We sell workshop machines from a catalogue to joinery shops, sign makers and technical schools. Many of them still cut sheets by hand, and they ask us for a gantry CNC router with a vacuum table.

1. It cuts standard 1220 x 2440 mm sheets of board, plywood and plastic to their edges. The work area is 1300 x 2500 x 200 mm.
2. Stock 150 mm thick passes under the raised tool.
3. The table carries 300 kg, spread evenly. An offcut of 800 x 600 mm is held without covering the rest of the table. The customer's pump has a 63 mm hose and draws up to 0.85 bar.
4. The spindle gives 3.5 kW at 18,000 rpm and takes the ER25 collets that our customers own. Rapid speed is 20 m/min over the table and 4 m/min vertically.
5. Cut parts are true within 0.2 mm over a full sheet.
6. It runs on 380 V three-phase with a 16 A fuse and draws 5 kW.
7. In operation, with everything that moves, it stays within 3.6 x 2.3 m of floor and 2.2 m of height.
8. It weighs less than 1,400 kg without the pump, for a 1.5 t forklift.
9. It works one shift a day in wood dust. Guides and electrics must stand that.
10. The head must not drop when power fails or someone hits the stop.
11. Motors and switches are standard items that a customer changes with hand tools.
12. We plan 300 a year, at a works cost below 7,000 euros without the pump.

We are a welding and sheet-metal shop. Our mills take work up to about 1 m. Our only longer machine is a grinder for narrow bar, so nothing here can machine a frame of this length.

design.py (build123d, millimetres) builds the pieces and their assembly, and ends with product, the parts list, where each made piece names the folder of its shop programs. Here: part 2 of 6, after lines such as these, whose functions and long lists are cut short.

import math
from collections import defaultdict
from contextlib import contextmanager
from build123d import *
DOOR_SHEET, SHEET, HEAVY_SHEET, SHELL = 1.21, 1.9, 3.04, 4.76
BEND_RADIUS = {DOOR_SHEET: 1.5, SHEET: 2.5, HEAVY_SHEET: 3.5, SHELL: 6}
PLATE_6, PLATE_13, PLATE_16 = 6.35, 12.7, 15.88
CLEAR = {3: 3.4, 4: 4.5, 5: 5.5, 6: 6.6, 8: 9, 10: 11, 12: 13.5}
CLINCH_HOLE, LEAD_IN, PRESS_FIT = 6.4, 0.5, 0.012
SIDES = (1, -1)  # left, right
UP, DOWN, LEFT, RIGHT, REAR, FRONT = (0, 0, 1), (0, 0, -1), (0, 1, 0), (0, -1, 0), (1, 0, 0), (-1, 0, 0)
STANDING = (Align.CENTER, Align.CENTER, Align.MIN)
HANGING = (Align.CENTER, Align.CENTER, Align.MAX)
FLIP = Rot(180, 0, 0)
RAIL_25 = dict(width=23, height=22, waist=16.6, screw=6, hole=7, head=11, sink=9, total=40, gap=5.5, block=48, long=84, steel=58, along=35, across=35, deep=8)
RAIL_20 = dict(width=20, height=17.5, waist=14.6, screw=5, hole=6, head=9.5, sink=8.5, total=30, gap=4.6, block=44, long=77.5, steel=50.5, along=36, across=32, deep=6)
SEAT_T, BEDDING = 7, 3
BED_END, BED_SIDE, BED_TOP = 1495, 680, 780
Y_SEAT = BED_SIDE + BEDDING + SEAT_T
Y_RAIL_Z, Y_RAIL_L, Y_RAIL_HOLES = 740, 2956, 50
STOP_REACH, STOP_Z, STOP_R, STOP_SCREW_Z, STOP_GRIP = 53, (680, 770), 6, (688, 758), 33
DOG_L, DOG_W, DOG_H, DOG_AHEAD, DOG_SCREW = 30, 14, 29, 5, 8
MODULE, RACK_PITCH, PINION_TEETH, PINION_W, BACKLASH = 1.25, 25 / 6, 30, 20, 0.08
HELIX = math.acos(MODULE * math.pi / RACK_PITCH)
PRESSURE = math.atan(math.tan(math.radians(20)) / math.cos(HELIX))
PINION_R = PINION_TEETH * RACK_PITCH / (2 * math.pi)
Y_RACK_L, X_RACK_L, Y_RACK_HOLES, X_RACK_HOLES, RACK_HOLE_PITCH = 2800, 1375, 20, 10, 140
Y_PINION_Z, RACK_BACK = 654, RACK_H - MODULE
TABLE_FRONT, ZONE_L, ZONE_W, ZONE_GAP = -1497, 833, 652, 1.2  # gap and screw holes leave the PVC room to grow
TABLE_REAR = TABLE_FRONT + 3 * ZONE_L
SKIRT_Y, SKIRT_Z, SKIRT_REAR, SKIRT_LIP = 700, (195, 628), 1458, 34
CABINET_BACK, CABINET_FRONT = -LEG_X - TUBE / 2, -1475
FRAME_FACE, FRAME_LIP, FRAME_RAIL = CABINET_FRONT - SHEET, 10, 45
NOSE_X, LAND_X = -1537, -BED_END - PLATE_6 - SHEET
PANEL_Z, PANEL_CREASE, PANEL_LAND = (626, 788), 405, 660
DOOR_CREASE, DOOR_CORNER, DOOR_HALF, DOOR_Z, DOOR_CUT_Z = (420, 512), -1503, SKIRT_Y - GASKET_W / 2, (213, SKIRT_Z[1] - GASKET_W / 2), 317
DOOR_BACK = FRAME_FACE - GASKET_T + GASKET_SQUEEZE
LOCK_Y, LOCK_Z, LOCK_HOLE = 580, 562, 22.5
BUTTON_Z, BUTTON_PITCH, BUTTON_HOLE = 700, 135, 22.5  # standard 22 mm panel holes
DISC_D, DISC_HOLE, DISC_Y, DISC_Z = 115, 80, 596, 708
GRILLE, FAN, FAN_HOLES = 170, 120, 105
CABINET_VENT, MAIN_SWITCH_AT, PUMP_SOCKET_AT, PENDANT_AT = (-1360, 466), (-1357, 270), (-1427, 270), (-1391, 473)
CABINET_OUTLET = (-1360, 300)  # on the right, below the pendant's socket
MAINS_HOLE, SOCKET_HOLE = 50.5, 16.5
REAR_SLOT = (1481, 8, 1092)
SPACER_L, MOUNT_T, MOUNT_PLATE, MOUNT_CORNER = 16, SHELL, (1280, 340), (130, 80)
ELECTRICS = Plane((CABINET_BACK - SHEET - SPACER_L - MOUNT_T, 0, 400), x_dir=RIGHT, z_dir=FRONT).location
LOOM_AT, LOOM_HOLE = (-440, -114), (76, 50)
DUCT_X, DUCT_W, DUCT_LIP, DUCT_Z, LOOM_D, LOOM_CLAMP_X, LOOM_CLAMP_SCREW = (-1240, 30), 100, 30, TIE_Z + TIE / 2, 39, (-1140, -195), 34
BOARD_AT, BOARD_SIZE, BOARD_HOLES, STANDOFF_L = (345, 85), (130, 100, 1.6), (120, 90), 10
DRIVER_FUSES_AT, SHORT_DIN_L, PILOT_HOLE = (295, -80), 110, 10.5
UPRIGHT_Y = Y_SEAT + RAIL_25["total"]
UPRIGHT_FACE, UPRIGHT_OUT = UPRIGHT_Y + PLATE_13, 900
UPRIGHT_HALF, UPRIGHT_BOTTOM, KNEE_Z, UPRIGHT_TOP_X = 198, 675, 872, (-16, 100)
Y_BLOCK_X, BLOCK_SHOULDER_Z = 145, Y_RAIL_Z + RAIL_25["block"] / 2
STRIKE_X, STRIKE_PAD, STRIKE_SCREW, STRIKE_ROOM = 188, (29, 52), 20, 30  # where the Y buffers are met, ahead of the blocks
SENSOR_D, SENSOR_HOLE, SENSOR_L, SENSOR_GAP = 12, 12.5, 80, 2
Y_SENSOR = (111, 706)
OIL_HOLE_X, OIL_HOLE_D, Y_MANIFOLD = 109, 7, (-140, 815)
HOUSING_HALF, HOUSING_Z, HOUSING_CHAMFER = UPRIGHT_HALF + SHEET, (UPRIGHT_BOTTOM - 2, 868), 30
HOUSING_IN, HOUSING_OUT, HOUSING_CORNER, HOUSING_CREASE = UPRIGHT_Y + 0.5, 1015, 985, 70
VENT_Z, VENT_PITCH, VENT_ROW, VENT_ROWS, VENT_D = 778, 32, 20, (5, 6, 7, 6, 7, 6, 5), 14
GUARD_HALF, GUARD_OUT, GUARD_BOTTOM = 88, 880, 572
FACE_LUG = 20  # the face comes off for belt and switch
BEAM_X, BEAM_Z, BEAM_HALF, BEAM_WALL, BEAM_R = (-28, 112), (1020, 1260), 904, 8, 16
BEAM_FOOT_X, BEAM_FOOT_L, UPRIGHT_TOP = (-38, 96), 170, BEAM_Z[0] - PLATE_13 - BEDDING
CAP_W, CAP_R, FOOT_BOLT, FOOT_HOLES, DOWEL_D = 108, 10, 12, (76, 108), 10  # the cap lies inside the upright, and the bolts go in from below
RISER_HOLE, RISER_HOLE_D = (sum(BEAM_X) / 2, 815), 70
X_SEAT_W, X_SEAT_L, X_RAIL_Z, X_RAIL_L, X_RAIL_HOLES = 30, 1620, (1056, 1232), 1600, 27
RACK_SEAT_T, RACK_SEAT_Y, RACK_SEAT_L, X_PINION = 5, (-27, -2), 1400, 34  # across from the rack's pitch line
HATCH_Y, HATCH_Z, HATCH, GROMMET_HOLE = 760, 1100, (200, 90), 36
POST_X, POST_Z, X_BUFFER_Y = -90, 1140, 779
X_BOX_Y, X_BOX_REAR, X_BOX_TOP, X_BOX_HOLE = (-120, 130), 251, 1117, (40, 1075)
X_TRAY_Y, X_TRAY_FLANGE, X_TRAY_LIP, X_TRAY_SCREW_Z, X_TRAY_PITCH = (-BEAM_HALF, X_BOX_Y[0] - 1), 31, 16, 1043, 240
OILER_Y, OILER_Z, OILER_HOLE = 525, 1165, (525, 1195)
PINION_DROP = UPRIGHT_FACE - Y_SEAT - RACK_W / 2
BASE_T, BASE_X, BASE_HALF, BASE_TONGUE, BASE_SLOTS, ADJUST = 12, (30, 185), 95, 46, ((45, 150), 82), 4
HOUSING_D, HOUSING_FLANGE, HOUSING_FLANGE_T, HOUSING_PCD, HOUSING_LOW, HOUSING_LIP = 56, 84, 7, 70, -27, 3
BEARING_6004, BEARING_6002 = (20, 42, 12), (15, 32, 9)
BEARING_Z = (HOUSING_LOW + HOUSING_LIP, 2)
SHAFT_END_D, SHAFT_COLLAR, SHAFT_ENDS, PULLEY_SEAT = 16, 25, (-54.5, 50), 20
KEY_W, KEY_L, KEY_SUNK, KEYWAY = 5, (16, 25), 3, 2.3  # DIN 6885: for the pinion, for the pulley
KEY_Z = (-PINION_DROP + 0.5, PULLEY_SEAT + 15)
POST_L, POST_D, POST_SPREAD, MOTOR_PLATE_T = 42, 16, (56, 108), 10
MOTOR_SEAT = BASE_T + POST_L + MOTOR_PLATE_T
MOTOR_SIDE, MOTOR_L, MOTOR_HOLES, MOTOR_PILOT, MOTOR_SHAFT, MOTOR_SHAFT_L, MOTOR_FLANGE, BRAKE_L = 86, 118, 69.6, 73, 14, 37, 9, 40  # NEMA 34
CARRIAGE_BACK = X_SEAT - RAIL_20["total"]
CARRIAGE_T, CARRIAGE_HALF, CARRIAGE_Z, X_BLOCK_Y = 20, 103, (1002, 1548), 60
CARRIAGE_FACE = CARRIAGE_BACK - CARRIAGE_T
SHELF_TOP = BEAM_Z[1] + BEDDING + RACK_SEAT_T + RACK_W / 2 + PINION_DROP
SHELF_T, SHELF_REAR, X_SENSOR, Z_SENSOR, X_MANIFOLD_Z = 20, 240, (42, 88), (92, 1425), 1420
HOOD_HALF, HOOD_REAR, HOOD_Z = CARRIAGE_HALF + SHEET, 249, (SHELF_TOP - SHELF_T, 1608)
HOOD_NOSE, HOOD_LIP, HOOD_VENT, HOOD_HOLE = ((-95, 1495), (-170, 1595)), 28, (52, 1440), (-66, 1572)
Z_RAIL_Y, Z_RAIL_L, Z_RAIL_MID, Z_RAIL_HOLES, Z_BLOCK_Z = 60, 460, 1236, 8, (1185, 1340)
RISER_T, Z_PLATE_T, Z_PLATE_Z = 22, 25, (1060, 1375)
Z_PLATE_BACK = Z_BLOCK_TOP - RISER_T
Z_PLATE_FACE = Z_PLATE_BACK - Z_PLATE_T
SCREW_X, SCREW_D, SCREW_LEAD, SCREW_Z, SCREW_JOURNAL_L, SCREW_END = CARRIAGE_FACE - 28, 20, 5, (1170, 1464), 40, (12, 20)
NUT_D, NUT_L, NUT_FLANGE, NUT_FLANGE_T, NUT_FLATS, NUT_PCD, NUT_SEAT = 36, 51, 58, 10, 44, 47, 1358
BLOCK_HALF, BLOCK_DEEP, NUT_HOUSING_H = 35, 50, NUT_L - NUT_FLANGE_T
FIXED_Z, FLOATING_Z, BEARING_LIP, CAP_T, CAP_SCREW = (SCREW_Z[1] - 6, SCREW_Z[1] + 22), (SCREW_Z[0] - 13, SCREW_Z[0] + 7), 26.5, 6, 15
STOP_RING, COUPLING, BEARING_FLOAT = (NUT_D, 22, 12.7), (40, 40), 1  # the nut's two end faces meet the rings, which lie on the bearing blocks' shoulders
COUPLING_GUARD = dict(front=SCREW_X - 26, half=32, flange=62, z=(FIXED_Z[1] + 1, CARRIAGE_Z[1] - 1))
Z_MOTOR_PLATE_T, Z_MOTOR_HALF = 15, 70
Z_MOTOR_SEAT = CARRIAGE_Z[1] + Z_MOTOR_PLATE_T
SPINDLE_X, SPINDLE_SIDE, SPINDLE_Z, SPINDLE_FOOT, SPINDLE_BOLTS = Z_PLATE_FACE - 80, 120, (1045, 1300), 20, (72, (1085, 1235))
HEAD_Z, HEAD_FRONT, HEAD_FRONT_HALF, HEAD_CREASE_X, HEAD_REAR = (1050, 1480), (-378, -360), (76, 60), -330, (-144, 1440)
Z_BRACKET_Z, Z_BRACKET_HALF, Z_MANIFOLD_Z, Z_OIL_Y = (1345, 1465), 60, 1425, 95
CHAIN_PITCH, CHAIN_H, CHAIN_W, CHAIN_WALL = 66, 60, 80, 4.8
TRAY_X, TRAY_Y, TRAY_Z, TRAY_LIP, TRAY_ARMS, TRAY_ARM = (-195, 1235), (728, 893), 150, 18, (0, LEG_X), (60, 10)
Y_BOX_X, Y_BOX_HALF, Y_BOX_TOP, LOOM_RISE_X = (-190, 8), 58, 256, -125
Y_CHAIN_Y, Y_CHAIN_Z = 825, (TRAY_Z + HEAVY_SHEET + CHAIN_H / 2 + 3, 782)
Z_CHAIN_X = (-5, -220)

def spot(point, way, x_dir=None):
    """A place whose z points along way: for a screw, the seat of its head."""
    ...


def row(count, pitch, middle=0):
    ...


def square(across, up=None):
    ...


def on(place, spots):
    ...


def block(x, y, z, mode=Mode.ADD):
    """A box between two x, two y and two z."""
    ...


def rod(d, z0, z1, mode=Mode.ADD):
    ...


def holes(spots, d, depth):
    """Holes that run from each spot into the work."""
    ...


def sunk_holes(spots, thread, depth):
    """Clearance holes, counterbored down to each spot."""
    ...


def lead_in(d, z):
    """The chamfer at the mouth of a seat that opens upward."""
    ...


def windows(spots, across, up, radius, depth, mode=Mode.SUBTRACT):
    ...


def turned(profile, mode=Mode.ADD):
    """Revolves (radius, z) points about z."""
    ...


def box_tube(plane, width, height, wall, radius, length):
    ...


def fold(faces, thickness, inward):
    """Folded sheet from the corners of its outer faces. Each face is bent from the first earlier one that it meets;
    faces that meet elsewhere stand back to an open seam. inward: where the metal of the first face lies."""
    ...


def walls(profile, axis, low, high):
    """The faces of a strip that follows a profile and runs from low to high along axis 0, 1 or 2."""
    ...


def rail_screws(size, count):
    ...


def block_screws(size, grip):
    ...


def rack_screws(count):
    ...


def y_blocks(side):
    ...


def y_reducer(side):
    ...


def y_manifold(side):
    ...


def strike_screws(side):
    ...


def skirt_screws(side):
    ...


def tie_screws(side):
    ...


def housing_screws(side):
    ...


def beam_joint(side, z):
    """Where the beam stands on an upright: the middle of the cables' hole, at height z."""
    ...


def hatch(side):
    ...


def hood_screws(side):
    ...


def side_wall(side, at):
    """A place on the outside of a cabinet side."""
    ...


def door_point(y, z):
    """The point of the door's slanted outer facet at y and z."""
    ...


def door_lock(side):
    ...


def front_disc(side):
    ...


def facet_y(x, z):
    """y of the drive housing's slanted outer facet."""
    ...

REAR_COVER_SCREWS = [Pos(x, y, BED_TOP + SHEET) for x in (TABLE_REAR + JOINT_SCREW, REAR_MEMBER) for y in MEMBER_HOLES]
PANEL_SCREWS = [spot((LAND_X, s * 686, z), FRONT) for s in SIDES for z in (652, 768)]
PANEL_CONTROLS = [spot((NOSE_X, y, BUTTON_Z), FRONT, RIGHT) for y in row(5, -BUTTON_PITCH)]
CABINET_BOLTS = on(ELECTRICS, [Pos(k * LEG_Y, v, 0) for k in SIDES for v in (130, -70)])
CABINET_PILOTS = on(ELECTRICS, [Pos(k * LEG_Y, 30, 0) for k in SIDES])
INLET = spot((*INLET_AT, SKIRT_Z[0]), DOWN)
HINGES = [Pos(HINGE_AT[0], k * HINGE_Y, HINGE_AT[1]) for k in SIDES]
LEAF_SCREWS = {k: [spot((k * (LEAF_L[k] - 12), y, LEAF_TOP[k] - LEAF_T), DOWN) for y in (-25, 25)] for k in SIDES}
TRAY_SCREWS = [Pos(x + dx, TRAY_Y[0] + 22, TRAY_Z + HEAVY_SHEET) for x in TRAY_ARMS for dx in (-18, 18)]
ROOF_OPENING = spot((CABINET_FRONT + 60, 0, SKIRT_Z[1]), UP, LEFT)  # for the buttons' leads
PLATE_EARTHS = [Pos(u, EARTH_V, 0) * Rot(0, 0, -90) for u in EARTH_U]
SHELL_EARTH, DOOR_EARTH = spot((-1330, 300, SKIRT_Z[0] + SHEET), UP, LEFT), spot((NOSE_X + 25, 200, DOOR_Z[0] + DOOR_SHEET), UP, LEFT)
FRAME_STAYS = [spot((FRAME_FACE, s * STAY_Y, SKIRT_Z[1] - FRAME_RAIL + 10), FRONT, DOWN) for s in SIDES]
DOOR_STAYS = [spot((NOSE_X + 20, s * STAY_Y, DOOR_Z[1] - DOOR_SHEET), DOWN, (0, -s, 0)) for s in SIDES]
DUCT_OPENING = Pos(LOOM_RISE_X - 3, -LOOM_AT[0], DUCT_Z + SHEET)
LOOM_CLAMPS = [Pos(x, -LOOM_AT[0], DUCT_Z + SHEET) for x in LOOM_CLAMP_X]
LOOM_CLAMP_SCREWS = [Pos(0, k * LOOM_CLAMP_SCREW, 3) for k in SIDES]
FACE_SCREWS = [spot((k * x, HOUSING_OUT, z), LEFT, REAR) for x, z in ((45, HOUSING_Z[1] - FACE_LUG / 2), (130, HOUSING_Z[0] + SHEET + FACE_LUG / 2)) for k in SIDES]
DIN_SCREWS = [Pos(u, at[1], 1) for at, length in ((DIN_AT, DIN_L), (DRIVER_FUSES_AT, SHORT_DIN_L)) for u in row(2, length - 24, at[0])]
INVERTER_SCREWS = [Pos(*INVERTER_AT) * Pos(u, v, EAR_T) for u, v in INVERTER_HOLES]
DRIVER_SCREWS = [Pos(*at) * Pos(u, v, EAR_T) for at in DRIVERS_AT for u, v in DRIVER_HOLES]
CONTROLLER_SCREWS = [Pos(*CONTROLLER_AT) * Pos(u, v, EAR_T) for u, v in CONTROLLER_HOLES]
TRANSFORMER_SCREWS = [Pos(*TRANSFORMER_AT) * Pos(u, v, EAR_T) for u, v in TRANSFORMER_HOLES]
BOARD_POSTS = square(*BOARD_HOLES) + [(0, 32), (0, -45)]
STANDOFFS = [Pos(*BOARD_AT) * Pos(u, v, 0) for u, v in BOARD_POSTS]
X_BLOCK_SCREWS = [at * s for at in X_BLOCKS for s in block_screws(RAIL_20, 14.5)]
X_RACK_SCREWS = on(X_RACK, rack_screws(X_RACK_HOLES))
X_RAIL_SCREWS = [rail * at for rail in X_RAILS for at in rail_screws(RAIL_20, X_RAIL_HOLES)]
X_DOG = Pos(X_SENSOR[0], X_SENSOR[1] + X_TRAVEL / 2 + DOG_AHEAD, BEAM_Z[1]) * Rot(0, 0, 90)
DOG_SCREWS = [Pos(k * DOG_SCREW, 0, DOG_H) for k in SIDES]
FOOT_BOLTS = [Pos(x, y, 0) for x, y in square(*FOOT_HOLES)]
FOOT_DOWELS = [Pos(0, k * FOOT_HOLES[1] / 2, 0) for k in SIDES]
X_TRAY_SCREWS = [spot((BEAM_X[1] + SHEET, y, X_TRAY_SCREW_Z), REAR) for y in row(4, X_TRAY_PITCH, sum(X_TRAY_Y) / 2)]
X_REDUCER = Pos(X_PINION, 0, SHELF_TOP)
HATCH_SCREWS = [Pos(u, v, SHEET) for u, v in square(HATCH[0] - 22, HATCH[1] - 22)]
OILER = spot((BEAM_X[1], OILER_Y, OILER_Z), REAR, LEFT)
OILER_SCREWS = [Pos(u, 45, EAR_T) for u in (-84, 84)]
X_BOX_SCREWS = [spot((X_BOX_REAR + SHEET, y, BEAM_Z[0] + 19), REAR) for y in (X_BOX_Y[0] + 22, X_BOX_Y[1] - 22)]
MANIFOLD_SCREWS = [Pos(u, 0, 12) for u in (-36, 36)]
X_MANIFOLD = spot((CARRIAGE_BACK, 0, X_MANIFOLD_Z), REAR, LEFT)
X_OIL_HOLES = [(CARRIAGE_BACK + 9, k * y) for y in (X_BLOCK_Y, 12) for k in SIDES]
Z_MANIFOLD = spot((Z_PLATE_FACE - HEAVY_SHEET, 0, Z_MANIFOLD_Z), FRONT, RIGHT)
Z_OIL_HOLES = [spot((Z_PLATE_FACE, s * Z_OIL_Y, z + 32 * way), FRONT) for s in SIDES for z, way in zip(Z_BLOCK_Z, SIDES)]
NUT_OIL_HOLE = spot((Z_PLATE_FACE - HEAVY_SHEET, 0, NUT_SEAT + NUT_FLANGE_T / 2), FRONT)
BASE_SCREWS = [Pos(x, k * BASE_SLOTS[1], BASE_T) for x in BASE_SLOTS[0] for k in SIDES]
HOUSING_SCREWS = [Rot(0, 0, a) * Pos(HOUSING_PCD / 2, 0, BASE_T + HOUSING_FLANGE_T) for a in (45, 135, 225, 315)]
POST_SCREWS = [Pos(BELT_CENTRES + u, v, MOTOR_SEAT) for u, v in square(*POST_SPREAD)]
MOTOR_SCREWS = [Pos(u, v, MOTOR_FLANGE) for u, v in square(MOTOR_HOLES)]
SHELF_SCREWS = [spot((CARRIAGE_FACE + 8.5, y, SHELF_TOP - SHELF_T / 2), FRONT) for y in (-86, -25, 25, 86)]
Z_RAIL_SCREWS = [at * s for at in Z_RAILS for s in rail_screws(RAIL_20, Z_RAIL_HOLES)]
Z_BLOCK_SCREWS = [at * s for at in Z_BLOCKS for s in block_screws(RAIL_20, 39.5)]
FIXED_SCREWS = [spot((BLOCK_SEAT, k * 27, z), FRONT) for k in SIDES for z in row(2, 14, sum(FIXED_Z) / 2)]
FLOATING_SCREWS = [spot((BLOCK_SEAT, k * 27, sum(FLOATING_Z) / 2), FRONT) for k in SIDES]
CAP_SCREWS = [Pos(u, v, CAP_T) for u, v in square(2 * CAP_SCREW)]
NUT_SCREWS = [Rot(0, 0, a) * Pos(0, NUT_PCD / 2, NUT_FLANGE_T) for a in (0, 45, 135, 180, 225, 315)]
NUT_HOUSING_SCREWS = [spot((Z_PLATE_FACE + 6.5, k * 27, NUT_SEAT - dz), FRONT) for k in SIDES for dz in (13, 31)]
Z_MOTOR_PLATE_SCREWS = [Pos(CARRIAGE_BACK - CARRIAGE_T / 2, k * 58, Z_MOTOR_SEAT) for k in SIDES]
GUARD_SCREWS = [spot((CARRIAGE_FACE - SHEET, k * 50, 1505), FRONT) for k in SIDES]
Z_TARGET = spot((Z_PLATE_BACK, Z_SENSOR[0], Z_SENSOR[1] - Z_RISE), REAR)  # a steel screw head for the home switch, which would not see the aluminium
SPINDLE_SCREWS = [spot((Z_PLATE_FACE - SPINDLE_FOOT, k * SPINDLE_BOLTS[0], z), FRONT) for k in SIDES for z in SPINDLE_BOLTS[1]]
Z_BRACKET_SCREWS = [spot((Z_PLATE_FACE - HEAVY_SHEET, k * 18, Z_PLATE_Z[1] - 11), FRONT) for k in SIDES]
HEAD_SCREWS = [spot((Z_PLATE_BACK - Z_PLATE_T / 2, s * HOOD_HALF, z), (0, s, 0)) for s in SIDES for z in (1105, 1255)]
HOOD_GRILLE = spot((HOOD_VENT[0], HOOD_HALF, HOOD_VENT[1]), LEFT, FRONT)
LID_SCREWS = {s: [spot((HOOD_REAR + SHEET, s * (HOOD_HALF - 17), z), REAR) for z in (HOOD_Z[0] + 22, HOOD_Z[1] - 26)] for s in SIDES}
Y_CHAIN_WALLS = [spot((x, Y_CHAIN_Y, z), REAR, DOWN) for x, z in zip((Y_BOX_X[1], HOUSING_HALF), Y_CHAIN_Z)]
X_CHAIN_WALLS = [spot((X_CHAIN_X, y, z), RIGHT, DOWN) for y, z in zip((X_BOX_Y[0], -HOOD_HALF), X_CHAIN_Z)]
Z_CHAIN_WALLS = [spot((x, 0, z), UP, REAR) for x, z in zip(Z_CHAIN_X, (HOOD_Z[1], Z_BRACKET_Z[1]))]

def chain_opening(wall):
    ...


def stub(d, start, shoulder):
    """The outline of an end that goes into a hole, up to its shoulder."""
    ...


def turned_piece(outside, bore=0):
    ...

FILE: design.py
# ================================================================ skirts, cabinet, front, tray
def skirt(side, rear):
    """The two panels of a side meet at the middle leg."""
    (low, high), out, seat = SKIRT_Z, side * SKIRT_Y, side * (BED_SIDE + SHEET)
    legs = (0.5, -CABINET_BACK - 1) if rear else (CABINET_BACK + 1, -0.5)
    with BuildPart() as sheet:
        fold([*walls([(out, low), (out, high), (seat, high), (seat, high + SKIRT_LIP)], 0, legs[0], SKIRT_REAR if rear else legs[1]),
              *walls([(out, low), (seat, low), (seat, low - SKIRT_LIP + 5)], 0, *legs),
              *(walls([(SKIRT_REAR, out), (SKIRT_REAR, side * (BED_SIDE + 2))], 2, low + 5, high - 5) if rear else [])], SHEET, (0, -side, 0))
        holes(skirt_screws(side) + tie_screws(side), CLEAR[6], SHEET)
    return sheet.part


def make_left_front_skirt():
    return skirt(1, False)


def make_left_rear_skirt():
    return skirt(1, True)


def make_right_front_skirt():
    return skirt(-1, False)


def make_right_rear_skirt():
    return skirt(-1, True)


def make_rear_cover():
    top, end = BED_TOP + SHEET, BED_END + SHEET + BEND_RADIUS[SHEET]
    with BuildPart() as cover:
        fold([*walls([(TABLE_REAR + 1, top), (end, top)], 1, -ZONE_W, ZONE_W), *walls([(end, top), (end, PANEL_Z[0])], 1, -BED_SIDE, BED_SIDE)], SHEET, DOWN)
        windows([Pos(REAR_SLOT[0], 0, top)], REAR_SLOT[1], REAR_SLOT[2], 3, SHEET)
        holes(REAR_COVER_SCREWS, CLEAR[8] - 1, SHEET)
    return cover.part


def make_cabinet_shell():
    (low, high), half = SKIRT_Z, SKIRT_Y - SHEET
    with BuildPart() as shell:
        fold([*walls([(CABINET_BACK, low), (CABINET_BACK, high), (CABINET_FRONT, high)], 1, -half, half), *walls([(CABINET_BACK, low), (CABINET_FRONT, low)], 1, -half, half)], SHEET, FRONT)
        holes(CABINET_BOLTS, CLEAR[8] + 1, 30)
        holes(CABINET_PILOTS, PILOT_HOLE, 30)
        windows([ELECTRICS * Pos(*LOOM_AT, 0)], *LOOM_HOLE, 15, 30)
        windows([ROOF_OPENING], *LOOM_HOLE, 15, SHEET)
        holes([INLET], MAINS_HOLE, SHEET)
        holes([SHELL_EARTH], CLINCH_HOLE, SHEET)
        holes([hinge * at for hinge in HINGES for at in LEAF_SCREWS[1]], CLINCH_HOLE, 6)
    return shell.part


def cabinet_side(side):
    block((CABINET_FRONT, CABINET_BACK), (side * (SKIRT_Y - SHEET), side * SKIRT_Y), SKIRT_Z)


def make_cabinet_left_side():
    with BuildPart() as wall:
        cabinet_side(1)
        holes([side_wall(1, CABINET_VENT)], FAN - 4, SHEET)
        holes([side_wall(1, CABINET_VENT) * Pos(*at) for at in square(FAN_HOLES)], CLEAR[4], SHEET)
        holes([side_wall(1, MAIN_SWITCH_AT)], MAINS_HOLE, SHEET)
        holes([side_wall(1, PUMP_SOCKET_AT)], SOCKET_HOLE, SHEET)
    return wall.part


def make_cabinet_right_side():
    with BuildPart() as wall:
        cabinet_side(-1)
        holes([side_wall(-1, PENDANT_AT)], SOCKET_HOLE, SHEET)
        holes([side_wall(-1, CABINET_OUTLET)], FAN - 4, SHEET)  # the cooling air leaves here
        holes([side_wall(-1, CABINET_OUTLET) * Pos(*at) for at in square(FAN_HOLES)], CLEAR[4], SHEET)
    return wall.part


def door_outline(grow):
    """The door's rim as seen from the front, so much larger all round."""
    with BuildSketch() as outline:
        Polygon(*[(s * y, z) for s in SIDES for y, z in ((DOOR_CREASE[1], DOOR_Z[0]), (DOOR_HALF, DOOR_CUT_Z), (DOOR_HALF, DOOR_Z[1]))[::s]], align=None)
        offset(amount=grow, kind=Kind.INTERSECTION)
    return outline.sketch


def make_cabinet_frame():  # it carries the gasket, and shows at the door's cut corners
    with BuildPart() as plate:
        with BuildSketch(Plane.YZ.offset(FRAME_FACE)):
            with Locations((0, SKIRT_Z[0])):
                Rectangle(2 * SKIRT_Y, SKIRT_Z[1] - SKIRT_Z[0], align=(Align.CENTER, Align.MIN))
            add(door_outline(-FRAME_LIP), mode=Mode.SUBTRACT)
            with Locations((0, SKIRT_Z[1])):
                Rectangle(2 * SKIRT_Y, FRAME_RAIL, align=(Align.CENTER, Align.MAX))  # the locks' tongues close behind it
        extrude(amount=SHEET)
        holes(FRAME_STAYS, CLINCH_HOLE, SHEET)
    return plate.part


def make_door():  # a pan whose rim presses the gasket all round; its corner seams are caulked
    low, high = DOOR_Z
    creases = [[Vector(NOSE_X, s * DOOR_CREASE[1], low), Vector(NOSE_X, s * DOOR_CREASE[0], high)] for s in SIDES]
    edges = [[door_point(s * DOOR_HALF, z) for z in (high, DOOR_CUT_Z)] for s in SIDES]
    left, right = ([crease[1], *edge, crease[0]] for crease, edge in zip(creases, edges))
    rim = left + right[::-1]
    with BuildPart() as door:
        fold([creases[0] + creases[1][::-1], *[crease + edge for crease, edge in zip(creases, edges)],
              *[[a, b, (DOOR_BACK, b.Y, b.Z), (DOOR_BACK, a.Y, a.Z)] for a, b in zip(rim, rim[1:] + rim[:1])]], DOOR_SHEET, REAR)
        holes([door_lock(s) * Pos(0, 0, 1) for s in SIDES], LOCK_HOLE, 5)
        holes([hinge * at for hinge in HINGES for at in LEAF_SCREWS[-1]], CLINCH_HOLE, 6)
        holes([DOOR_EARTH, *DOOR_STAYS], CLINCH_HOLE, DOOR_SHEET)
    return door.part


PANEL_PLAN = [(x, s * y) for s in SIDES for x, y in ((LAND_X, SKIRT_Y), (LAND_X, PANEL_LAND), (NOSE_X, PANEL_CREASE))[::s]]


def make_front_panel():
    with BuildPart() as panel:
        fold(walls(PANEL_PLAN, 2, *PANEL_Z), SHEET, REAR)
        holes(PANEL_SCREWS, CLEAR[6], SHEET)
        holes(PANEL_CONTROLS, BUTTON_HOLE, SHEET)
        holes([front_disc(s) * Pos(0, 0, 1) for s in SIDES], DISC_HOLE, 5)
    return panel.part


def make_panel_top():
    with BuildPart() as top:
        with BuildSketch():
            Polygon(*PANEL_PLAN, (TABLE_FRONT - 1, -SKIRT_Y), (TABLE_FRONT - 1, SKIRT_Y), align=None)
        extrude(amount=SHEET, dir=UP)
    return top.part


DISC_PROFILE = [*stub(DISC_HOLE - 0.5, -5, 0), (DISC_D / 2, 0), (DISC_D / 2, 3), (DISC_D / 2 - 2, 5)]


def make_front_disc():
    return turned_piece(DISC_PROFILE)


def make_electrical_plate():
    with BuildPart() as plate:
        with BuildSketch():
            (u, v), (across, up) = (size / 2 for size in MOUNT_PLATE), MOUNT_CORNER
            Polygon((across - u, -v), (u - across, -v), (u, up - v), (u, v), (-u, v), (-u, up - v), align=None)
        extrude(amount=-MOUNT_T)
        holes(on(ELECTRICS.inverse(), CABINET_BOLTS), CLEAR[8], MOUNT_T)
        holes(on(ELECTRICS.inverse(), CABINET_PILOTS), PILOT_HOLE, MOUNT_T)
        windows([Pos(*LOOM_AT, 0)], *LOOM_HOLE, 15, MOUNT_T)
        holes(DIN_SCREWS + INVERTER_SCREWS + TRANSFORMER_SCREWS + PLATE_EARTHS, 5, 10)
        holes(DRIVER_SCREWS + CONTROLLER_SCREWS, 4, 10)
        holes(STANDOFFS, 3, 10)
    return plate.part


def make_interface_board():
    with BuildPart() as board:
        with BuildSketch():
            Rectangle(*BOARD_SIZE[:2])
            with Locations(*BOARD_POSTS):
                Circle(1.6, mode=Mode.SUBTRACT)
        extrude(amount=BOARD_SIZE[2])
    return board.part


def make_cable_duct():
    near, far = (k * DUCT_W / 2 - LOOM_AT[0] for k in (-1, 1))
    with BuildPart() as duct:
        fold(walls([(near, DUCT_Z + DUCT_LIP), (near, DUCT_Z), (far, DUCT_Z), (far, DUCT_Z + DUCT_LIP)], 0, *DUCT_X), SHEET, LEFT)
        windows([DUCT_OPENING], *LOOM_HOLE, 15, SHEET)
        holes([clamp * at for clamp in LOOM_CLAMPS for at in LOOM_CLAMP_SCREWS], CLINCH_HOLE, 6)
    return duct.part


def make_chain_tray():
    (inner, outer), lip = TRAY_Y, TRAY_Z + TRAY_LIP
    with BuildPart() as tray:
        fold(walls([(inner, lip), (inner, TRAY_Z), (outer, TRAY_Z), (outer, lip)], 0, *TRAY_X), HEAVY_SHEET, LEFT)
        holes(TRAY_SCREWS, CLEAR[8] - 1, HEAVY_SHEET)
        windows([Pos(LOOM_RISE_X + 10, Y_CHAIN_Y, TRAY_Z + HEAVY_SHEET)], 80, 84, 15, HEAVY_SHEET)
    return tray.part


Y_BOX_GROMMET = spot((Y_BOX_X[0], Y_CHAIN_Y, 205), FRONT)


def make_y_chain_box():
    (front, rear), low, sides = Y_BOX_X, TRAY_Z + HEAVY_SHEET, (Y_CHAIN_Y - Y_BOX_HALF, Y_CHAIN_Y + Y_BOX_HALF)
    with BuildPart() as box:
        fold([*walls([(front, Y_BOX_TOP), (rear, Y_BOX_TOP), (rear, low)], 1, *sides), *walls([(front, Y_BOX_TOP), (front, low)], 1, *sides),
              *[walls([(y, Y_BOX_TOP), (y, low)], 0, front, rear)[0] for y in sides]], SHEET, DOWN)
        chain_opening(Y_CHAIN_WALLS[0])
        holes([Y_BOX_GROMMET], GROMMET_HOLE, SHEET)
    return box.part


# ================================================================ uprights and drive housings
UPRIGHT_GABLE = [(UPRIGHT_HALF, KNEE_Z), (UPRIGHT_TOP_X[1], UPRIGHT_TOP), (UPRIGHT_TOP_X[0], UPRIGHT_TOP), (-UPRIGHT_HALF, KNEE_Z)]


def make_left_upright_plate():  # its seat on the blocks is milled after welding, and the shoulder above it carries the gantry
    ledge = Y_RAIL_Z + STRIKE_ROOM
    corner = ((STRIKE_X - 22, UPRIGHT_BOTTOM), (STRIKE_X, UPRIGHT_BOTTOM + 22), (STRIKE_X, ledge), (UPRIGHT_HALF, ledge))
    with BuildPart() as plate:
        with BuildSketch(Plane.XZ.offset(-UPRIGHT_FACE)):
            Polygon(*[(k * x, z) for k in (-1, 1) for x, z in corner[::k]], *UPRIGHT_GABLE, align=None)
            with Locations((0, Y_PINION_Z)):
                Circle(HOUSING_D / 2 + ADJUST, mode=Mode.SUBTRACT)
        extrude(amount=PLATE_16)
        block((-UPRIGHT_HALF, UPRIGHT_HALF), (Y_SEAT, UPRIGHT_Y), (UPRIGHT_BOTTOM, BLOCK_SHOULDER_Z), Mode.SUBTRACT)
        holes([at * s for at in y_blocks(1) for s in block_screws(RAIL_25, PLATE_13)], CLEAR[6], PLATE_13)
        holes(on(y_reducer(1), BASE_SCREWS), 8, 30)
        holes(on(y_manifold(1), MANIFOLD_SCREWS), 5, 30)
        holes([spot((Y_SENSOR[0], UPRIGHT_FACE, Y_SENSOR[1]), LEFT)], SENSOR_HOLE, PLATE_13)
        holes([spot((k * OIL_HOLE_X, UPRIGHT_FACE, Y_RAIL_Z), LEFT) for k in SIDES], OIL_HOLE_D, PLATE_13)
        holes(housing_screws(1), 5, 15)
        holes(strike_screws(1), 5, PLATE_6 + 12)
    return plate.part


def make_right_upright_plate():
    with BuildPart() as plate:
        mirror(make_left_upright_plate(), about=Plane.XZ)
    return plate.part


def make_strike_pad():
    with BuildPart() as pad:
        block((0, PLATE_6), (-STRIKE_PAD[0], 0), (-STRIKE_PAD[1] / 2, STRIKE_PAD[1] / 2))
        holes(on(Pos(-STRIKE_X, -UPRIGHT_FACE, -Y_RAIL_Z), strike_screws(1)[:2]), CLEAR[5], PLATE_6)
    return pad.part


def upright_shell(side):
    out, inner = side * UPRIGHT_OUT, side * UPRIGHT_FACE
    with BuildPart() as shell:
        fold([[(x, out, z) for x, z in UPRIGHT_GABLE], *walls(UPRIGHT_GABLE, 1, inner, out)[::2]], SHELL, (0, -side, 0))
    return shell.part


def make_left_upright_shell():
    return upright_shell(1)


def make_right_upright_shell():
    return upright_shell(-1)


def joint_plate(x, y, radius, thickness, bolt_d, dowel_d=DOWEL_D):
    """A layer of the joint between upright and beam, about the cables' hole."""
    with BuildPart() as plate:
        with BuildSketch():
            with Locations((sum(x) / 2 - RISER_HOLE[0], sum(y) / 2 - RISER_HOLE[1])):
                RectangleRounded(x[1] - x[0], y[1] - y[0], radius)
            Circle(RISER_HOLE_D / 2, mode=Mode.SUBTRACT)
        extrude(amount=-thickness)
        holes(FOOT_BOLTS, bolt_d, thickness)
        holes(FOOT_DOWELS, dowel_d, thickness)
    return plate.part


def make_upright_cap():
    return joint_plate(row(2, CAP_W, RISER_HOLE[0]), (UPRIGHT_FACE, UPRIGHT_OUT - SHELL), CAP_R, PLATE_16, CLEAR[FOOT_BOLT])


def make_beam_foot():
    return joint_plate(BEAM_FOOT_X, row(2, BEAM_FOOT_L, RISER_HOLE[1]), 6, PLATE_13, FOOT_BOLT)


def foot_bedding():  # the beam is levelled over the uprights while it sets
    return joint_plate(row(2, CAP_W, RISER_HOLE[0]), row(2, BEAM_FOOT_L, RISER_HOLE[1]), 6, BEDDING, CLEAR[FOOT_BOLT], DOWEL_D + 0.2)


HOUSING_PROFILE = [(k * x, z) for k in (-1, 1) for x, z in ((HOUSING_HALF - HOUSING_CHAMFER, HOUSING_Z[0]), (HOUSING_HALF, HOUSING_Z[0] + HOUSING_CHAMFER), (HOUSING_HALF, HOUSING_Z[1]))[::k]]


def housing_wrap():
    """Bottom, chamfers and ends of a drive housing, as on the left side."""
    edge = lambda x, z: (x, facet_y(x, z) - SHEET - 0.1, z)
    faces = [[(a[0], HOUSING_IN, a[1]), (b[0], HOUSING_IN, b[1]), edge(*b), edge(*a)] for a, b in zip(HOUSING_PROFILE, HOUSING_PROFILE[1:])]
    fold(faces, SHEET, REAR)
    block((-HOUSING_HALF, HOUSING_HALF), (HOUSING_IN, Y_SEAT + STOP_REACH + 5), (Y_RAIL_Z - STRIKE_ROOM + 2, Y_RAIL_Z + STRIKE_ROOM - 2), Mode.SUBTRACT)  # the buffers pass here
    block((SHEET - GUARD_HALF, GUARD_HALF - SHEET), (HOUSING_IN, GUARD_OUT - SHEET), (HOUSING_Z[0], HOUSING_Z[0] + SHEET), Mode.SUBTRACT)
    holes(housing_screws(1), CLEAR[5], SHEET)


def make_right_housing_wrap():
    with BuildPart() as wrap:
        housing_wrap()
    return wrap.part


def make_left_housing_wrap():
    with BuildPart() as wrap:
        housing_wrap()
        chain_opening(Y_CHAIN_WALLS[1])
    return wrap.part


def make_housing_face():
    creases = [[(k * (HOUSING_HALF - HOUSING_CHAMFER), HOUSING_OUT, HOUSING_Z[0]), (k * HOUSING_CREASE, HOUSING_OUT, HOUSING_Z[1])] for k in SIDES]
    corners = [[(k * HOUSING_HALF, facet_y(HOUSING_HALF, z), z) for z in (HOUSING_Z[1], HOUSING_Z[0] + HOUSING_CHAMFER)] for k in SIDES]
    with BuildPart() as face:
        fold([creases[0] + creases[1][::-1], *[crease + corner for crease, corner in zip(creases, corners)]], SHEET, RIGHT)
        holes([spot((x, HOUSING_OUT, z), LEFT) for z, count in zip(row(len(VENT_ROWS), -VENT_ROW, VENT_Z), VENT_ROWS) for x in row(count, VENT_PITCH)
               if facet_y(abs(x) + VENT_D + 6, z) > HOUSING_OUT], VENT_D, SHEET)
        holes(FACE_SCREWS, CLEAR[6], SHEET)
    return face.part


def make_face_lug():
    with BuildPart() as lug:
        Box(FACE_LUG, FACE_LUG, PLATE_6, align=HANGING)
        holes([Pos(0, 0, 0)], 5, PLATE_6)
    return lug.part


def make_housing_top():
    with BuildPart() as top:
        with BuildSketch():
            Polygon(*[(k * x, y) for k in SIDES for x, y in ((HOUSING_HALF, UPRIGHT_OUT + 1), (HOUSING_HALF, HOUSING_CORNER), (HOUSING_CREASE, HOUSING_OUT))[::k]], align=None)
        extrude(amount=SHEET)
    return top.part


def make_pulley_guard():
    top = HOUSING_Z[0]
    with BuildPart() as guard:
        fold([*walls([(-GUARD_HALF, top), (-GUARD_HALF, GUARD_BOTTOM), (GUARD_HALF, GUARD_BOTTOM), (GUARD_HALF, top)], 1, HOUSING_IN, GUARD_OUT),
              *walls([(GUARD_OUT, GUARD_BOTTOM), (GUARD_OUT, top)], 0, -GUARD_HALF, GUARD_HALF)], SHEET, REAR)
    return guard.part


# ================================================================ beam
BEAM_W, BEAM_H, BEAM_MID = BEAM_X[1] - BEAM_X[0], BEAM_Z[1] - BEAM_Z[0], Pos(sum(BEAM_X) / 2, 0, sum(BEAM_Z) / 2)


def make_gantry_beam():
    home = BEAM_MID.inverse()
    with BuildPart() as beam:
        box_tube(Plane.XZ, BEAM_W, BEAM_H, BEAM_WALL, BEAM_R, 2 * BEAM_HALF)
        holes([home * hatch(s) * Pos(u, 0, 0) for s in SIDES for u in row(3, 56)], 50, 12)  # to draw the cables in
        holes([home * hatch(s) * at for s in SIDES for at in HATCH_SCREWS], 5, 14)
        holes([home * spot((RISER_HOLE[0], s * RISER_HOLE[1], BEAM_Z[0]), DOWN) for s in SIDES], RISER_HOLE_D, 12)
        holes([home * spot((BEAM_X[1], *X_BOX_HOLE), REAR)], RISER_HOLE_D, 12)
        holes([home * spot((BEAM_X[1], *OILER_HOLE), REAR)], 20, 12)
        holes(on(home * OILER, OILER_SCREWS), 6, 14)
        holes(on(home, X_RACK_SCREWS), 6, 40)
        holes(on(home, X_RAIL_SCREWS + X_TRAY_SCREWS), 5, 40)
        holes(on(home * X_DOG, DOG_SCREWS), 4, DOG_H + 12)
        holes([home * beam_joint(s, BEAM_Z[0]) * at * FLIP for s in SIDES for at in FOOT_BOLTS + FOOT_DOWELS], CLEAR[FOOT_BOLT], 12)  # bolts, tap and reamer run out here
    return beam.part


def make_beam_end_cap():
    with BuildPart() as cap:
        with BuildSketch(Plane.XZ):
            RectangleRounded(BEAM_W, BEAM_H, BEAM_R)
        extrude(amount=PLATE_6 / 2, both=True)
    return cap.part


def x_rail_strip(low, high):
    block((-X_SEAT_L / 2, X_SEAT_L / 2), (-X_SEAT_W / 2, X_SEAT_W / 2), (low, high))
    holes(rail_screws(RAIL_20, X_RAIL_HOLES), CLEAR[5], 40)


def make_x_rail_seat():
    with BuildPart() as seat:
        x_rail_strip(-SEAT_T, 0)
    return seat.part


def x_rail_bedding():
    with BuildPart() as resin:
        x_rail_strip(-SEAT_T - BEDDING, -SEAT_T)
    return resin.part


def x_rack_strip(low, high):
    block((-RACK_SEAT_L / 2, RACK_SEAT_L / 2), RACK_SEAT_Y, (low, high))
    holes(rack_screws(X_RACK_HOLES), CLEAR[6], 40)


def make_x_rack_seat():
    with BuildPart() as seat:
        x_rack_strip(-RACK_SEAT_T, 0)
    return seat.part


def x_rack_bedding():
    with BuildPart() as resin:
        x_rack_strip(-RACK_SEAT_T - BEDDING, -RACK_SEAT_T)
    return resin.part


def make_buffer_post():
    middle = CARRIAGE_BACK - CARRIAGE_T / 2
    with BuildPart() as post:
        with BuildSketch(Plane.XZ):
            Polygon((POST_X - middle, -18), (BEAM_X[0] - middle, -28), (BEAM_X[0] - middle, 28), (POST_X - middle, 18), align=None)
            Circle(3, mode=Mode.SUBTRACT)
        extrude(amount=PLATE_13 / 2, both=True)
    return post.part


def make_hatch():
    with BuildPart() as cover:
        with BuildSketch():
            RectangleRounded(*HATCH, 5)
        extrude(amount=SHEET)
        holes(HATCH_SCREWS, CLEAR[5], SHEET)
    return cover.part


def make_cable_hatch():
    with BuildPart() as cover:
        add(make_hatch())
        holes([Pos(0, 0, SHEET)], GROMMET_HOLE, SHEET)
    return cover.part


def make_x_chain_tray():
    front, low = BEAM_X[1], BEAM_Z[0]
    with BuildPart() as tray:
        fold(walls([(front, low + X_TRAY_FLANGE), (front, low), (X_BOX_REAR, low), (X_BOX_REAR, low + X_TRAY_LIP)], 1, *X_TRAY_Y), SHEET, REAR)
        holes(X_TRAY_SCREWS, CLEAR[5], SHEET)
    return tray.part


def make_x_chain_box():
    (right, left), low, reach = X_BOX_Y, BEAM_Z[0], (BEAM_X[1], X_BOX_REAR)
    with BuildPart() as box:
        fold([*walls([(right, low), (left, low), (left, X_BOX_TOP)], 0, *reach), *walls([(right, low), (right, X_BOX_TOP)], 0, *reach),
              *walls([(X_BOX_REAR, low), (X_BOX_REAR, low + 30)], 1, right + 8, left - 8)], HEAVY_SHEET, UP)
        block((X_BOX_REAR - 4, X_BOX_REAR), X_BOX_Y, (X_BOX_TOP - 4, X_BOX_TOP), Mode.SUBTRACT)  # room for the cover's bend
        chain_opening(X_CHAIN_WALLS[0])
        holes(X_BOX_SCREWS, CLINCH_HOLE, 6)
    return box.part


def make_x_chain_box_cover():
    rear, top = X_BOX_REAR + SHEET, X_BOX_TOP + SHEET + 0.5
    with BuildPart() as cover:
        fold(walls([(BEAM_X[1] + 1, top), (rear, top), (rear, BEAM_Z[0])], 1, *X_BOX_Y), SHEET, DOWN)
        holes(X_BOX_SCREWS, CLEAR[6], SHEET)
    return cover.part

# ================================================================ belt reducer, the same on both sides of Y and on X
def make_reducer_plate():
    with BuildPart() as plate:
        with BuildSketch() as outline:
            Polygon(*[(x, k * y) for k in (-1, 1) for x, y in ((-BASE_TONGUE, BASE_TONGUE), (BASE_X[0], BASE_TONGUE), (BASE_X[0], BASE_HALF), (BASE_X[1], BASE_HALF))[::-k]], align=None)
            fillet(outline.vertices(), 10)
            Circle(HOUSING_D / 2, mode=Mode.SUBTRACT)
            with Locations(*[(at.position.X, at.position.Y) for at in BASE_SCREWS]):
                SlotCenterToCenter(ADJUST, CLEAR[8], mode=Mode.SUBTRACT)  # to set the mesh
        extrude(amount=BASE_T)
        lead_in(HOUSING_D, BASE_T)
        holes(HOUSING_SCREWS, 5, 30)
        holes(POST_SCREWS, 6, MOTOR_SEAT)
    return plate.part


HOUSING_TOP, CLIP_GROOVE = BASE_T + HOUSING_FLANGE_T, (44.5, 1.85)  # DIN 472 groove
SHIM_Z = BEARING_Z[1] + BEARING_6004[2]
SHIM_D, SHIM_BORE, SHIM_T, CLIP_T = 41.9, 30, 0.2, 1.75  # DIN 988; each shim is picked to leave the shaft no end float, which the helical teeth would turn into backlash
CLIP_Z = SHIM_Z + SHIM_T + CLIP_T - CLIP_GROOVE[1]
HOUSING_FIT, HOUSING_BORE, HOUSING_MOUTH = HOUSING_D / 2 - 0.03, (BEARING_6004[1] - PRESS_FIT) / 2, 18
HOUSING_OUTSIDE = [(HOUSING_FIT - 1, HOUSING_LOW), (HOUSING_FIT, HOUSING_LOW + 1), (HOUSING_FIT, BASE_T), (HOUSING_FLANGE / 2, BASE_T), (HOUSING_FLANGE / 2, HOUSING_TOP - 0.5), (HOUSING_FLANGE / 2 - 0.5, HOUSING_TOP)]
HOUSING_INSIDE = [(HOUSING_BORE + 0.5, HOUSING_TOP), (HOUSING_BORE, HOUSING_TOP - 0.5), (HOUSING_BORE, BEARING_Z[0]), (HOUSING_MOUTH, BEARING_Z[0]), (HOUSING_MOUTH, HOUSING_LOW)]


def make_bearing_housing():
    with BuildPart() as housing:
        turned(HOUSING_OUTSIDE + HOUSING_INSIDE)
        rod(CLIP_GROOVE[0], CLIP_Z, CLIP_Z + CLIP_GROOVE[1], Mode.SUBTRACT)
        holes(HOUSING_SCREWS, CLEAR[5], HOUSING_FLANGE_T)
    return housing.part


PINION_Z, SHAFT_GROOVE = (-PINION_DROP - PINION_W / 2, -PINION_DROP + PINION_W / 2), (15.2, 1.1)  # DIN 471 groove
PINION_PRESS = 0.03  # the fit alone carries the motor's stall torque twice over, so that the key has no play to hammer in
PINION_FIT, PULLEY_FIT = (SHAFT_END_D + PINION_PRESS) / 2, SHAFT_END_D / 2 - 0.01
BEARING_FIT, COLLAR_Z = BEARING_6004[0] / 2 + 0.005, (BEARING_Z[0] + BEARING_6004[2], BEARING_Z[1])


def shaft_end(fit, end, shoulder, collar, stock=0):
    """The outline from one end to the collar. stock: what is left on the seats for grinding."""
    way, hub, seat = math.copysign(0.5, collar - end), fit + stock, BEARING_FIT + stock
    return [(fit - 0.5, end), (hub, end + way * (1 + 2 * stock)), (hub, shoulder), (BEARING_FIT - 0.5, shoulder), (seat, shoulder + way * (1 + 2 * stock)), (seat, collar), (SHAFT_COLLAR / 2, collar)]


PINION_END, PULLEY_END = (PINION_FIT, SHAFT_ENDS[0], PINION_Z[1], COLLAR_Z[0]), (PULLEY_FIT, SHAFT_ENDS[1], PULLEY_SEAT, COLLAR_Z[1])


def make_pinion_shaft():
    with BuildPart() as shaft:
        turned([(0, SHAFT_ENDS[0]), *shaft_end(*PINION_END), *shaft_end(*PULLEY_END)[::-1], (0, SHAFT_ENDS[1])])
        with BuildSketch(Plane.XY.offset(PINION_Z[0])):
            Circle(SHAFT_END_D)
            Circle(SHAFT_GROOVE[0] / 2, mode=Mode.SUBTRACT)
        extrude(amount=-SHAFT_GROOVE[1], mode=Mode.SUBTRACT)
        with BuildSketch(Plane.YZ.offset(SHAFT_END_D / 2 - KEY_SUNK)):
            for z, length in zip(KEY_Z, KEY_L):
                with Locations((0, z)):
                    SlotOverall(length, KEY_W, rotation=90)
        extrude(amount=KEY_W, mode=Mode.SUBTRACT)
    return shaft.part


def make_pinion():
    base, root, tip = PINION_R * math.cos(PRESSURE), PINION_R - 1.25 * MODULE, PINION_R + MODULE
    involute = lambda r: math.tan(a := math.acos(min(base / r, 1))) - a
    half = lambda r: (RACK_PITCH / 2 - BACKLASH) / (2 * PINION_R) + involute(PINION_R) - involute(r)
    twist = -PINION_W * math.tan(HELIX) / PINION_R  # left-handed
    at = lambda k, way, r: Vector(r, 0).rotate(Axis.Z, math.degrees(2 * math.pi * k / PINION_TEETH + way * half(r) - twist / 2))
    with BuildSketch() as wheel:
        with BuildLine():
            for k in range(PINION_TEETH):
                for way in SIDES:
                    ThreePointArc(at(k, way, root), at(k, way, PINION_R), at(k, way, tip))
                Line(at(k, -1, tip), at(k, 1, tip))
                Line(at(k, 1, root), at(k + 1, -1, root))
        make_face()
    with BuildPart() as pinion:
        add(Solid.extrude_linear_with_rotation(wheel.face(), (0, 0, 0), (0, 0, PINION_W), math.degrees(twist)))
        rod(SHAFT_END_D, 0, PINION_W, Mode.SUBTRACT)
        block((0, SHAFT_END_D / 2 + KEYWAY), (-KEY_W / 2, KEY_W / 2), (0, PINION_W), Mode.SUBTRACT)
    return pinion.part


def make_motor_post():
    with BuildPart() as post:
        Cylinder(POST_D / 2, POST_L, align=STANDING)
        chamfer(post.edges().filter_by(GeomType.CIRCLE), 0.5)
        Hole(CLEAR[6] / 2)
    return post.part


def motor_seat(thickness):
    """The pilot bore and tapped holes of a NEMA 34 flange on z = 0."""
    rod(MOTOR_PILOT + 0.1, -thickness, 0, Mode.SUBTRACT)
    lead_in(MOTOR_PILOT + 0.1, 0)
    holes(MOTOR_SCREWS, 6, MOTOR_FLANGE + thickness)


def make_motor_plate():
    with BuildPart() as plate:
        with BuildSketch():
            RectangleRounded(MOTOR_SIDE + 6, POST_SPREAD[1] + 20, 10)
            with GridLocations(*POST_SPREAD, 2, 2):
                SlotCenterToCenter(ADJUST, CLEAR[6], mode=Mode.SUBTRACT)  # to tension the belt
        extrude(amount=-MOTOR_PLATE_T)
        motor_seat(MOTOR_PLATE_T)
    return plate.part


# ================================================================ carriage and slide
def make_carriage_plate():
    with BuildPart() as plate:
        block((CARRIAGE_FACE, CARRIAGE_BACK), (-CARRIAGE_HALF, CARRIAGE_HALF), CARRIAGE_Z)
        sunk_holes(X_BLOCK_SCREWS, 5, CARRIAGE_T)
        sunk_holes(SHELF_SCREWS, 8, CARRIAGE_T)
        holes(Z_RAIL_SCREWS + GUARD_SCREWS + on(X_MANIFOLD, MANIFOLD_SCREWS), 5, 40)
        holes(FIXED_SCREWS + FLOATING_SCREWS, 6, BLOCK_DEEP + CARRIAGE_T)
        holes([spot((CARRIAGE_BACK, *Z_SENSOR), REAR)], SENSOR_HOLE, CARRIAGE_T)
        holes(Z_MOTOR_PLATE_SCREWS, 8, Z_MOTOR_PLATE_T + 22)
        holes([hood_screws(s)[2] for s in SIDES], 5, 15)
    return plate.part


def make_shelf():
    with BuildPart() as shelf:
        block((CARRIAGE_BACK, SHELF_REAR), (-CARRIAGE_HALF, CARRIAGE_HALF), (SHELF_TOP - SHELF_T, SHELF_TOP))
        holes([X_REDUCER], HOUSING_D + 2 * ADJUST, SHELF_T)
        holes(on(X_REDUCER, BASE_SCREWS), 8, BASE_T + SHELF_T)
        holes([Pos(*X_SENSOR, SHELF_TOP)], SENSOR_HOLE, SHELF_T)
        holes([Pos(*at, SHELF_TOP) for at in X_OIL_HOLES], OIL_HOLE_D, SHELF_T)
        holes(SHELF_SCREWS, 8, 37)
        holes([at for s in SIDES for at in hood_screws(s)[:2]], 5, 15)
    return shelf.part


def bearing_block(z, screws):
    """A block on the carriage plate, about the ball screw's axis."""
    block((CARRIAGE_FACE - BLOCK_DEEP - SCREW_X, CARRIAGE_FACE - SCREW_X), (-BLOCK_HALF, BLOCK_HALF), (z[0] - z[1], 0))
    sunk_holes(on(Pos(-SCREW_X, 0, -z[1]), screws), 6, BLOCK_DEEP)


def make_fixed_bearing_block():
    with BuildPart() as housing:
        bearing_block(FIXED_Z, FIXED_SCREWS)
        with Locations((0, 0, 0)):
            CounterBoreHole(BEARING_LIP / 2, BEARING_6002[1] / 2, FIXED_Z[1] - SCREW_Z[1])
        lead_in(BEARING_6002[1], 0)
        holes(CAP_SCREWS, 4, CAP_T + 14)
    return housing.part


FLOATING_SEAT = SCREW_Z[0] + BEARING_FLOAT - FLOATING_Z[0]


def make_floating_bearing_block():  # it is fitted with its seat opening downward
    with BuildPart() as housing:
        bearing_block(FLOATING_Z, FLOATING_SCREWS)
        with Locations((0, 0, 0)):
            CounterBoreHole(BEARING_LIP / 2, BEARING_6002[1] / 2, FLOATING_SEAT)  # the outer ring slides as the screw warms
        lead_in(BEARING_6002[1], 0)
    return housing.part


CAP_GAP = 0.3  # the cap bears on the outer ring, not on the block
CAP_SPIGOT = FIXED_Z[1] + CAP_GAP - SCREW_Z[1] - 2 * BEARING_6002[2]


def make_bearing_cap():
    with BuildPart() as cap:
        with BuildSketch():
            RectangleRounded(2 * CAP_SCREW + 12, 2 * CAP_SCREW + 12, 5)
        extrude(amount=CAP_T)
        rod(BEARING_6002[1] - 0.2, -CAP_SPIGOT, 0)
        Hole(BEARING_LIP / 2)
        holes(CAP_SCREWS, CLEAR[4], CAP_T)
    return cap.part


def make_stop_ring():
    with BuildPart() as ring:
        Cylinder(STOP_RING[0] / 2, STOP_RING[2], align=STANDING)
        Hole(STOP_RING[1] / 2)
    return ring.part


def make_coupling_guard():
    seat, (front, half, flange, z) = CARRIAGE_FACE - SHEET, COUPLING_GUARD.values()
    with BuildPart() as guard:
        fold(walls([(x, s * y) for s in SIDES for x, y in ((seat, flange), (seat, half), (front, half))[::s]], 2, *z), SHEET, REAR)
        holes(GUARD_SCREWS, CLEAR[6], SHEET)
    return guard.part


def make_z_motor_plate():
    with BuildPart() as plate:
        with BuildSketch():
            with Locations(((CARRIAGE_BACK - SCREW_X - 47) / 2, 0)):
                RectangleRounded(CARRIAGE_BACK - SCREW_X + 47, 2 * Z_MOTOR_HALF, 4)
        extrude(amount=-Z_MOTOR_PLATE_T)
        motor_seat(Z_MOTOR_PLATE_T)
        holes(on(Pos(-SCREW_X, 0, -Z_MOTOR_SEAT), Z_MOTOR_PLATE_SCREWS), CLEAR[8], Z_MOTOR_PLATE_T)
    return plate.part


def make_nut_housing():
    with BuildPart() as housing:
        block((Z_PLATE_BACK - SCREW_X, CARRIAGE_FACE - 3 - SCREW_X), (-BLOCK_HALF, BLOCK_HALF), (-NUT_HOUSING_H, 0))
        Hole(NUT_D / 2 + 0.05)
        lead_in(NUT_D + 0.1, 0)
        holes(NUT_SCREWS, 6, NUT_FLANGE_T + 15)
        holes(on(Pos(-SCREW_X, 0, -NUT_SEAT), NUT_HOUSING_SCREWS), 6, 36)
    return housing.part


def make_riser():
    spacing = Z_BLOCK_Z[1] - Z_BLOCK_Z[0]
    with BuildPart() as riser:
        Box(spacing + RAIL_20["steel"], RAIL_20["block"], RISER_T, align=STANDING)
        with GridLocations(spacing, 0, 2, 1):
            with GridLocations(RAIL_20["along"], RAIL_20["across"], 2, 2):
                Hole(CLEAR[5] / 2)
    return riser.part


def make_z_plate():
    with BuildPart() as plate:
        block((Z_PLATE_FACE, Z_PLATE_BACK), (-CARRIAGE_HALF, CARRIAGE_HALF), Z_PLATE_Z)
        sunk_holes(Z_BLOCK_SCREWS, 5, Z_PLATE_T)
        sunk_holes(NUT_HOUSING_SCREWS, 6, Z_PLATE_T)
        holes([*SPINDLE_SCREWS, Z_TARGET], 8, SPINDLE_FOOT + Z_PLATE_T)
        holes(Z_BRACKET_SCREWS, 5, 30)
        holes([*Z_OIL_HOLES, NUT_OIL_HOLE], OIL_HOLE_D, 30)
        holes(HEAD_SCREWS, 5, 15)
    return plate.part


def make_z_chain_bracket():
    low, high = Z_BRACKET_Z
    with BuildPart() as bracket:
        fold(walls([(Z_PLATE_FACE, low), (Z_PLATE_FACE, high), (Z_CHAIN_X[1] - CHAIN_H / 2 - 3, high)], 1, -Z_BRACKET_HALF, Z_BRACKET_HALF), HEAVY_SHEET, FRONT)
        holes(Z_BRACKET_SCREWS, CLEAR[5], HEAVY_SHEET)
        holes(on(Z_MANIFOLD, MANIFOLD_SCREWS), CLINCH_HOLE, 20)
        holes([NUT_OIL_HOLE], 2 * OIL_HOLE_D, HEAVY_SHEET)  # the cut edge stays clear of the tube
        chain_opening(Z_CHAIN_WALLS[1])
    return bracket.part


def make_head_cover():  # at the top of Z its rear corners stay 27 clear of the hood, a finger's room to ISO 13854
    (low, high), (back, back_top) = HEAD_Z, HEAD_REAR
    faces = []
    for s in SIDES:
        foot, crown = (Vector(x, s * y, z) for x, y, z in zip(HEAD_FRONT, HEAD_FRONT_HALF, HEAD_Z))
        heel = Vector(HEAD_CREASE_X, s * HOOD_HALF, low)
        level = foot + (crown - foot) * ((back_top + 22 - low) / (high - low))
        shoulder = level + (heel - foot) * ((heel.Y - level.Y) / (heel.Y - foot.Y))
        faces += [[foot, crown, shoulder, heel], [heel, shoulder, (back, heel.Y, back_top), (back, heel.Y, low)]]
    with BuildPart() as cover:
        fold([faces[0][:2] + faces[2][1::-1], *faces], SHEET, REAR)
        holes(HEAD_SCREWS, CLEAR[6], SHEET)
    return cover.part


def hood_side(side, top):
    """The outer faces of a side of the carriage box and of its rear lip."""
    (knee, nose), y = HOOD_NOSE, side * HOOD_HALF
    outline = [(HOOD_REAR, HOOD_Z[0]), (HOOD_REAR, top), (nose[0], top), nose, knee, (knee[0], HOOD_Z[0])]
    return [[(x, y, z) for x, z in outline], *walls([(HOOD_REAR, y), (HOOD_REAR, y - side * HOOD_LIP)], 2, HOOD_Z[0], HOOD_Z[1] - 6)]


def make_carriage_hood():
    with BuildPart() as hood:
        fold([*hood_side(1, HOOD_Z[1]), *walls([(HOOD_HALF, HOOD_Z[1]), (-HOOD_HALF, HOOD_Z[1])], 0, HOOD_NOSE[1][0], HOOD_REAR)], SHEET, RIGHT)
        block((HOOD_NOSE[1][0], SCREW_X + MOTOR_SIDE / 2 + 3), (-MOTOR_SIDE / 2 - 3, MOTOR_SIDE / 2 + 3), (HOOD_Z[1] - SHEET, HOOD_Z[1]), Mode.SUBTRACT)
        chain_opening(Z_CHAIN_WALLS[0])
        holes([HOOD_GRILLE], FAN - 4, SHEET)
        holes([HOOD_GRILLE * Pos(*at) for at in square(FAN_HOLES)], CLEAR[4], SHEET)
        holes([spot((HOOD_HOLE[0], HOOD_HALF, HOOD_HOLE[1]), LEFT)], 20, SHEET)
        holes(hood_screws(1), CLEAR[6], SHEET)
        holes(LID_SCREWS[1], CLINCH_HOLE, 5)
    return hood.part


def make_carriage_side():
    with BuildPart() as wall:
        fold(hood_side(-1, HOOD_Z[1] - SHEET), SHEET, LEFT)
        chain_opening(X_CHAIN_WALLS[1])
        holes(hood_screws(-1), CLEAR[6], SHEET)
        holes(LID_SCREWS[-1], CLINCH_HOLE, 5)
    return wall.part


def make_carriage_lid():
    with BuildPart() as lid:
        block((HOOD_REAR, HOOD_REAR + SHEET), (-HOOD_HALF, HOOD_HALF), HOOD_Z)
        holes(LID_SCREWS[1] + LID_SCREWS[-1], CLEAR[6], SHEET)
    return lid.part


# ================================================================ bought: fasteners
CAP_HEAD, KEY_SIZE = {3: 5.5, 4: 7, 5: 8.5, 6: 10, 8: 13, 12: 18}, {3: 2.5, 4: 3, 5: 4, 6: 5, 8: 6, 12: 10}
BUTTON_HEAD = {4: (7.6, 2.2), 5: (9.5, 2.75), 6: (10.5, 3.3)}
WASHER_T = 1.6
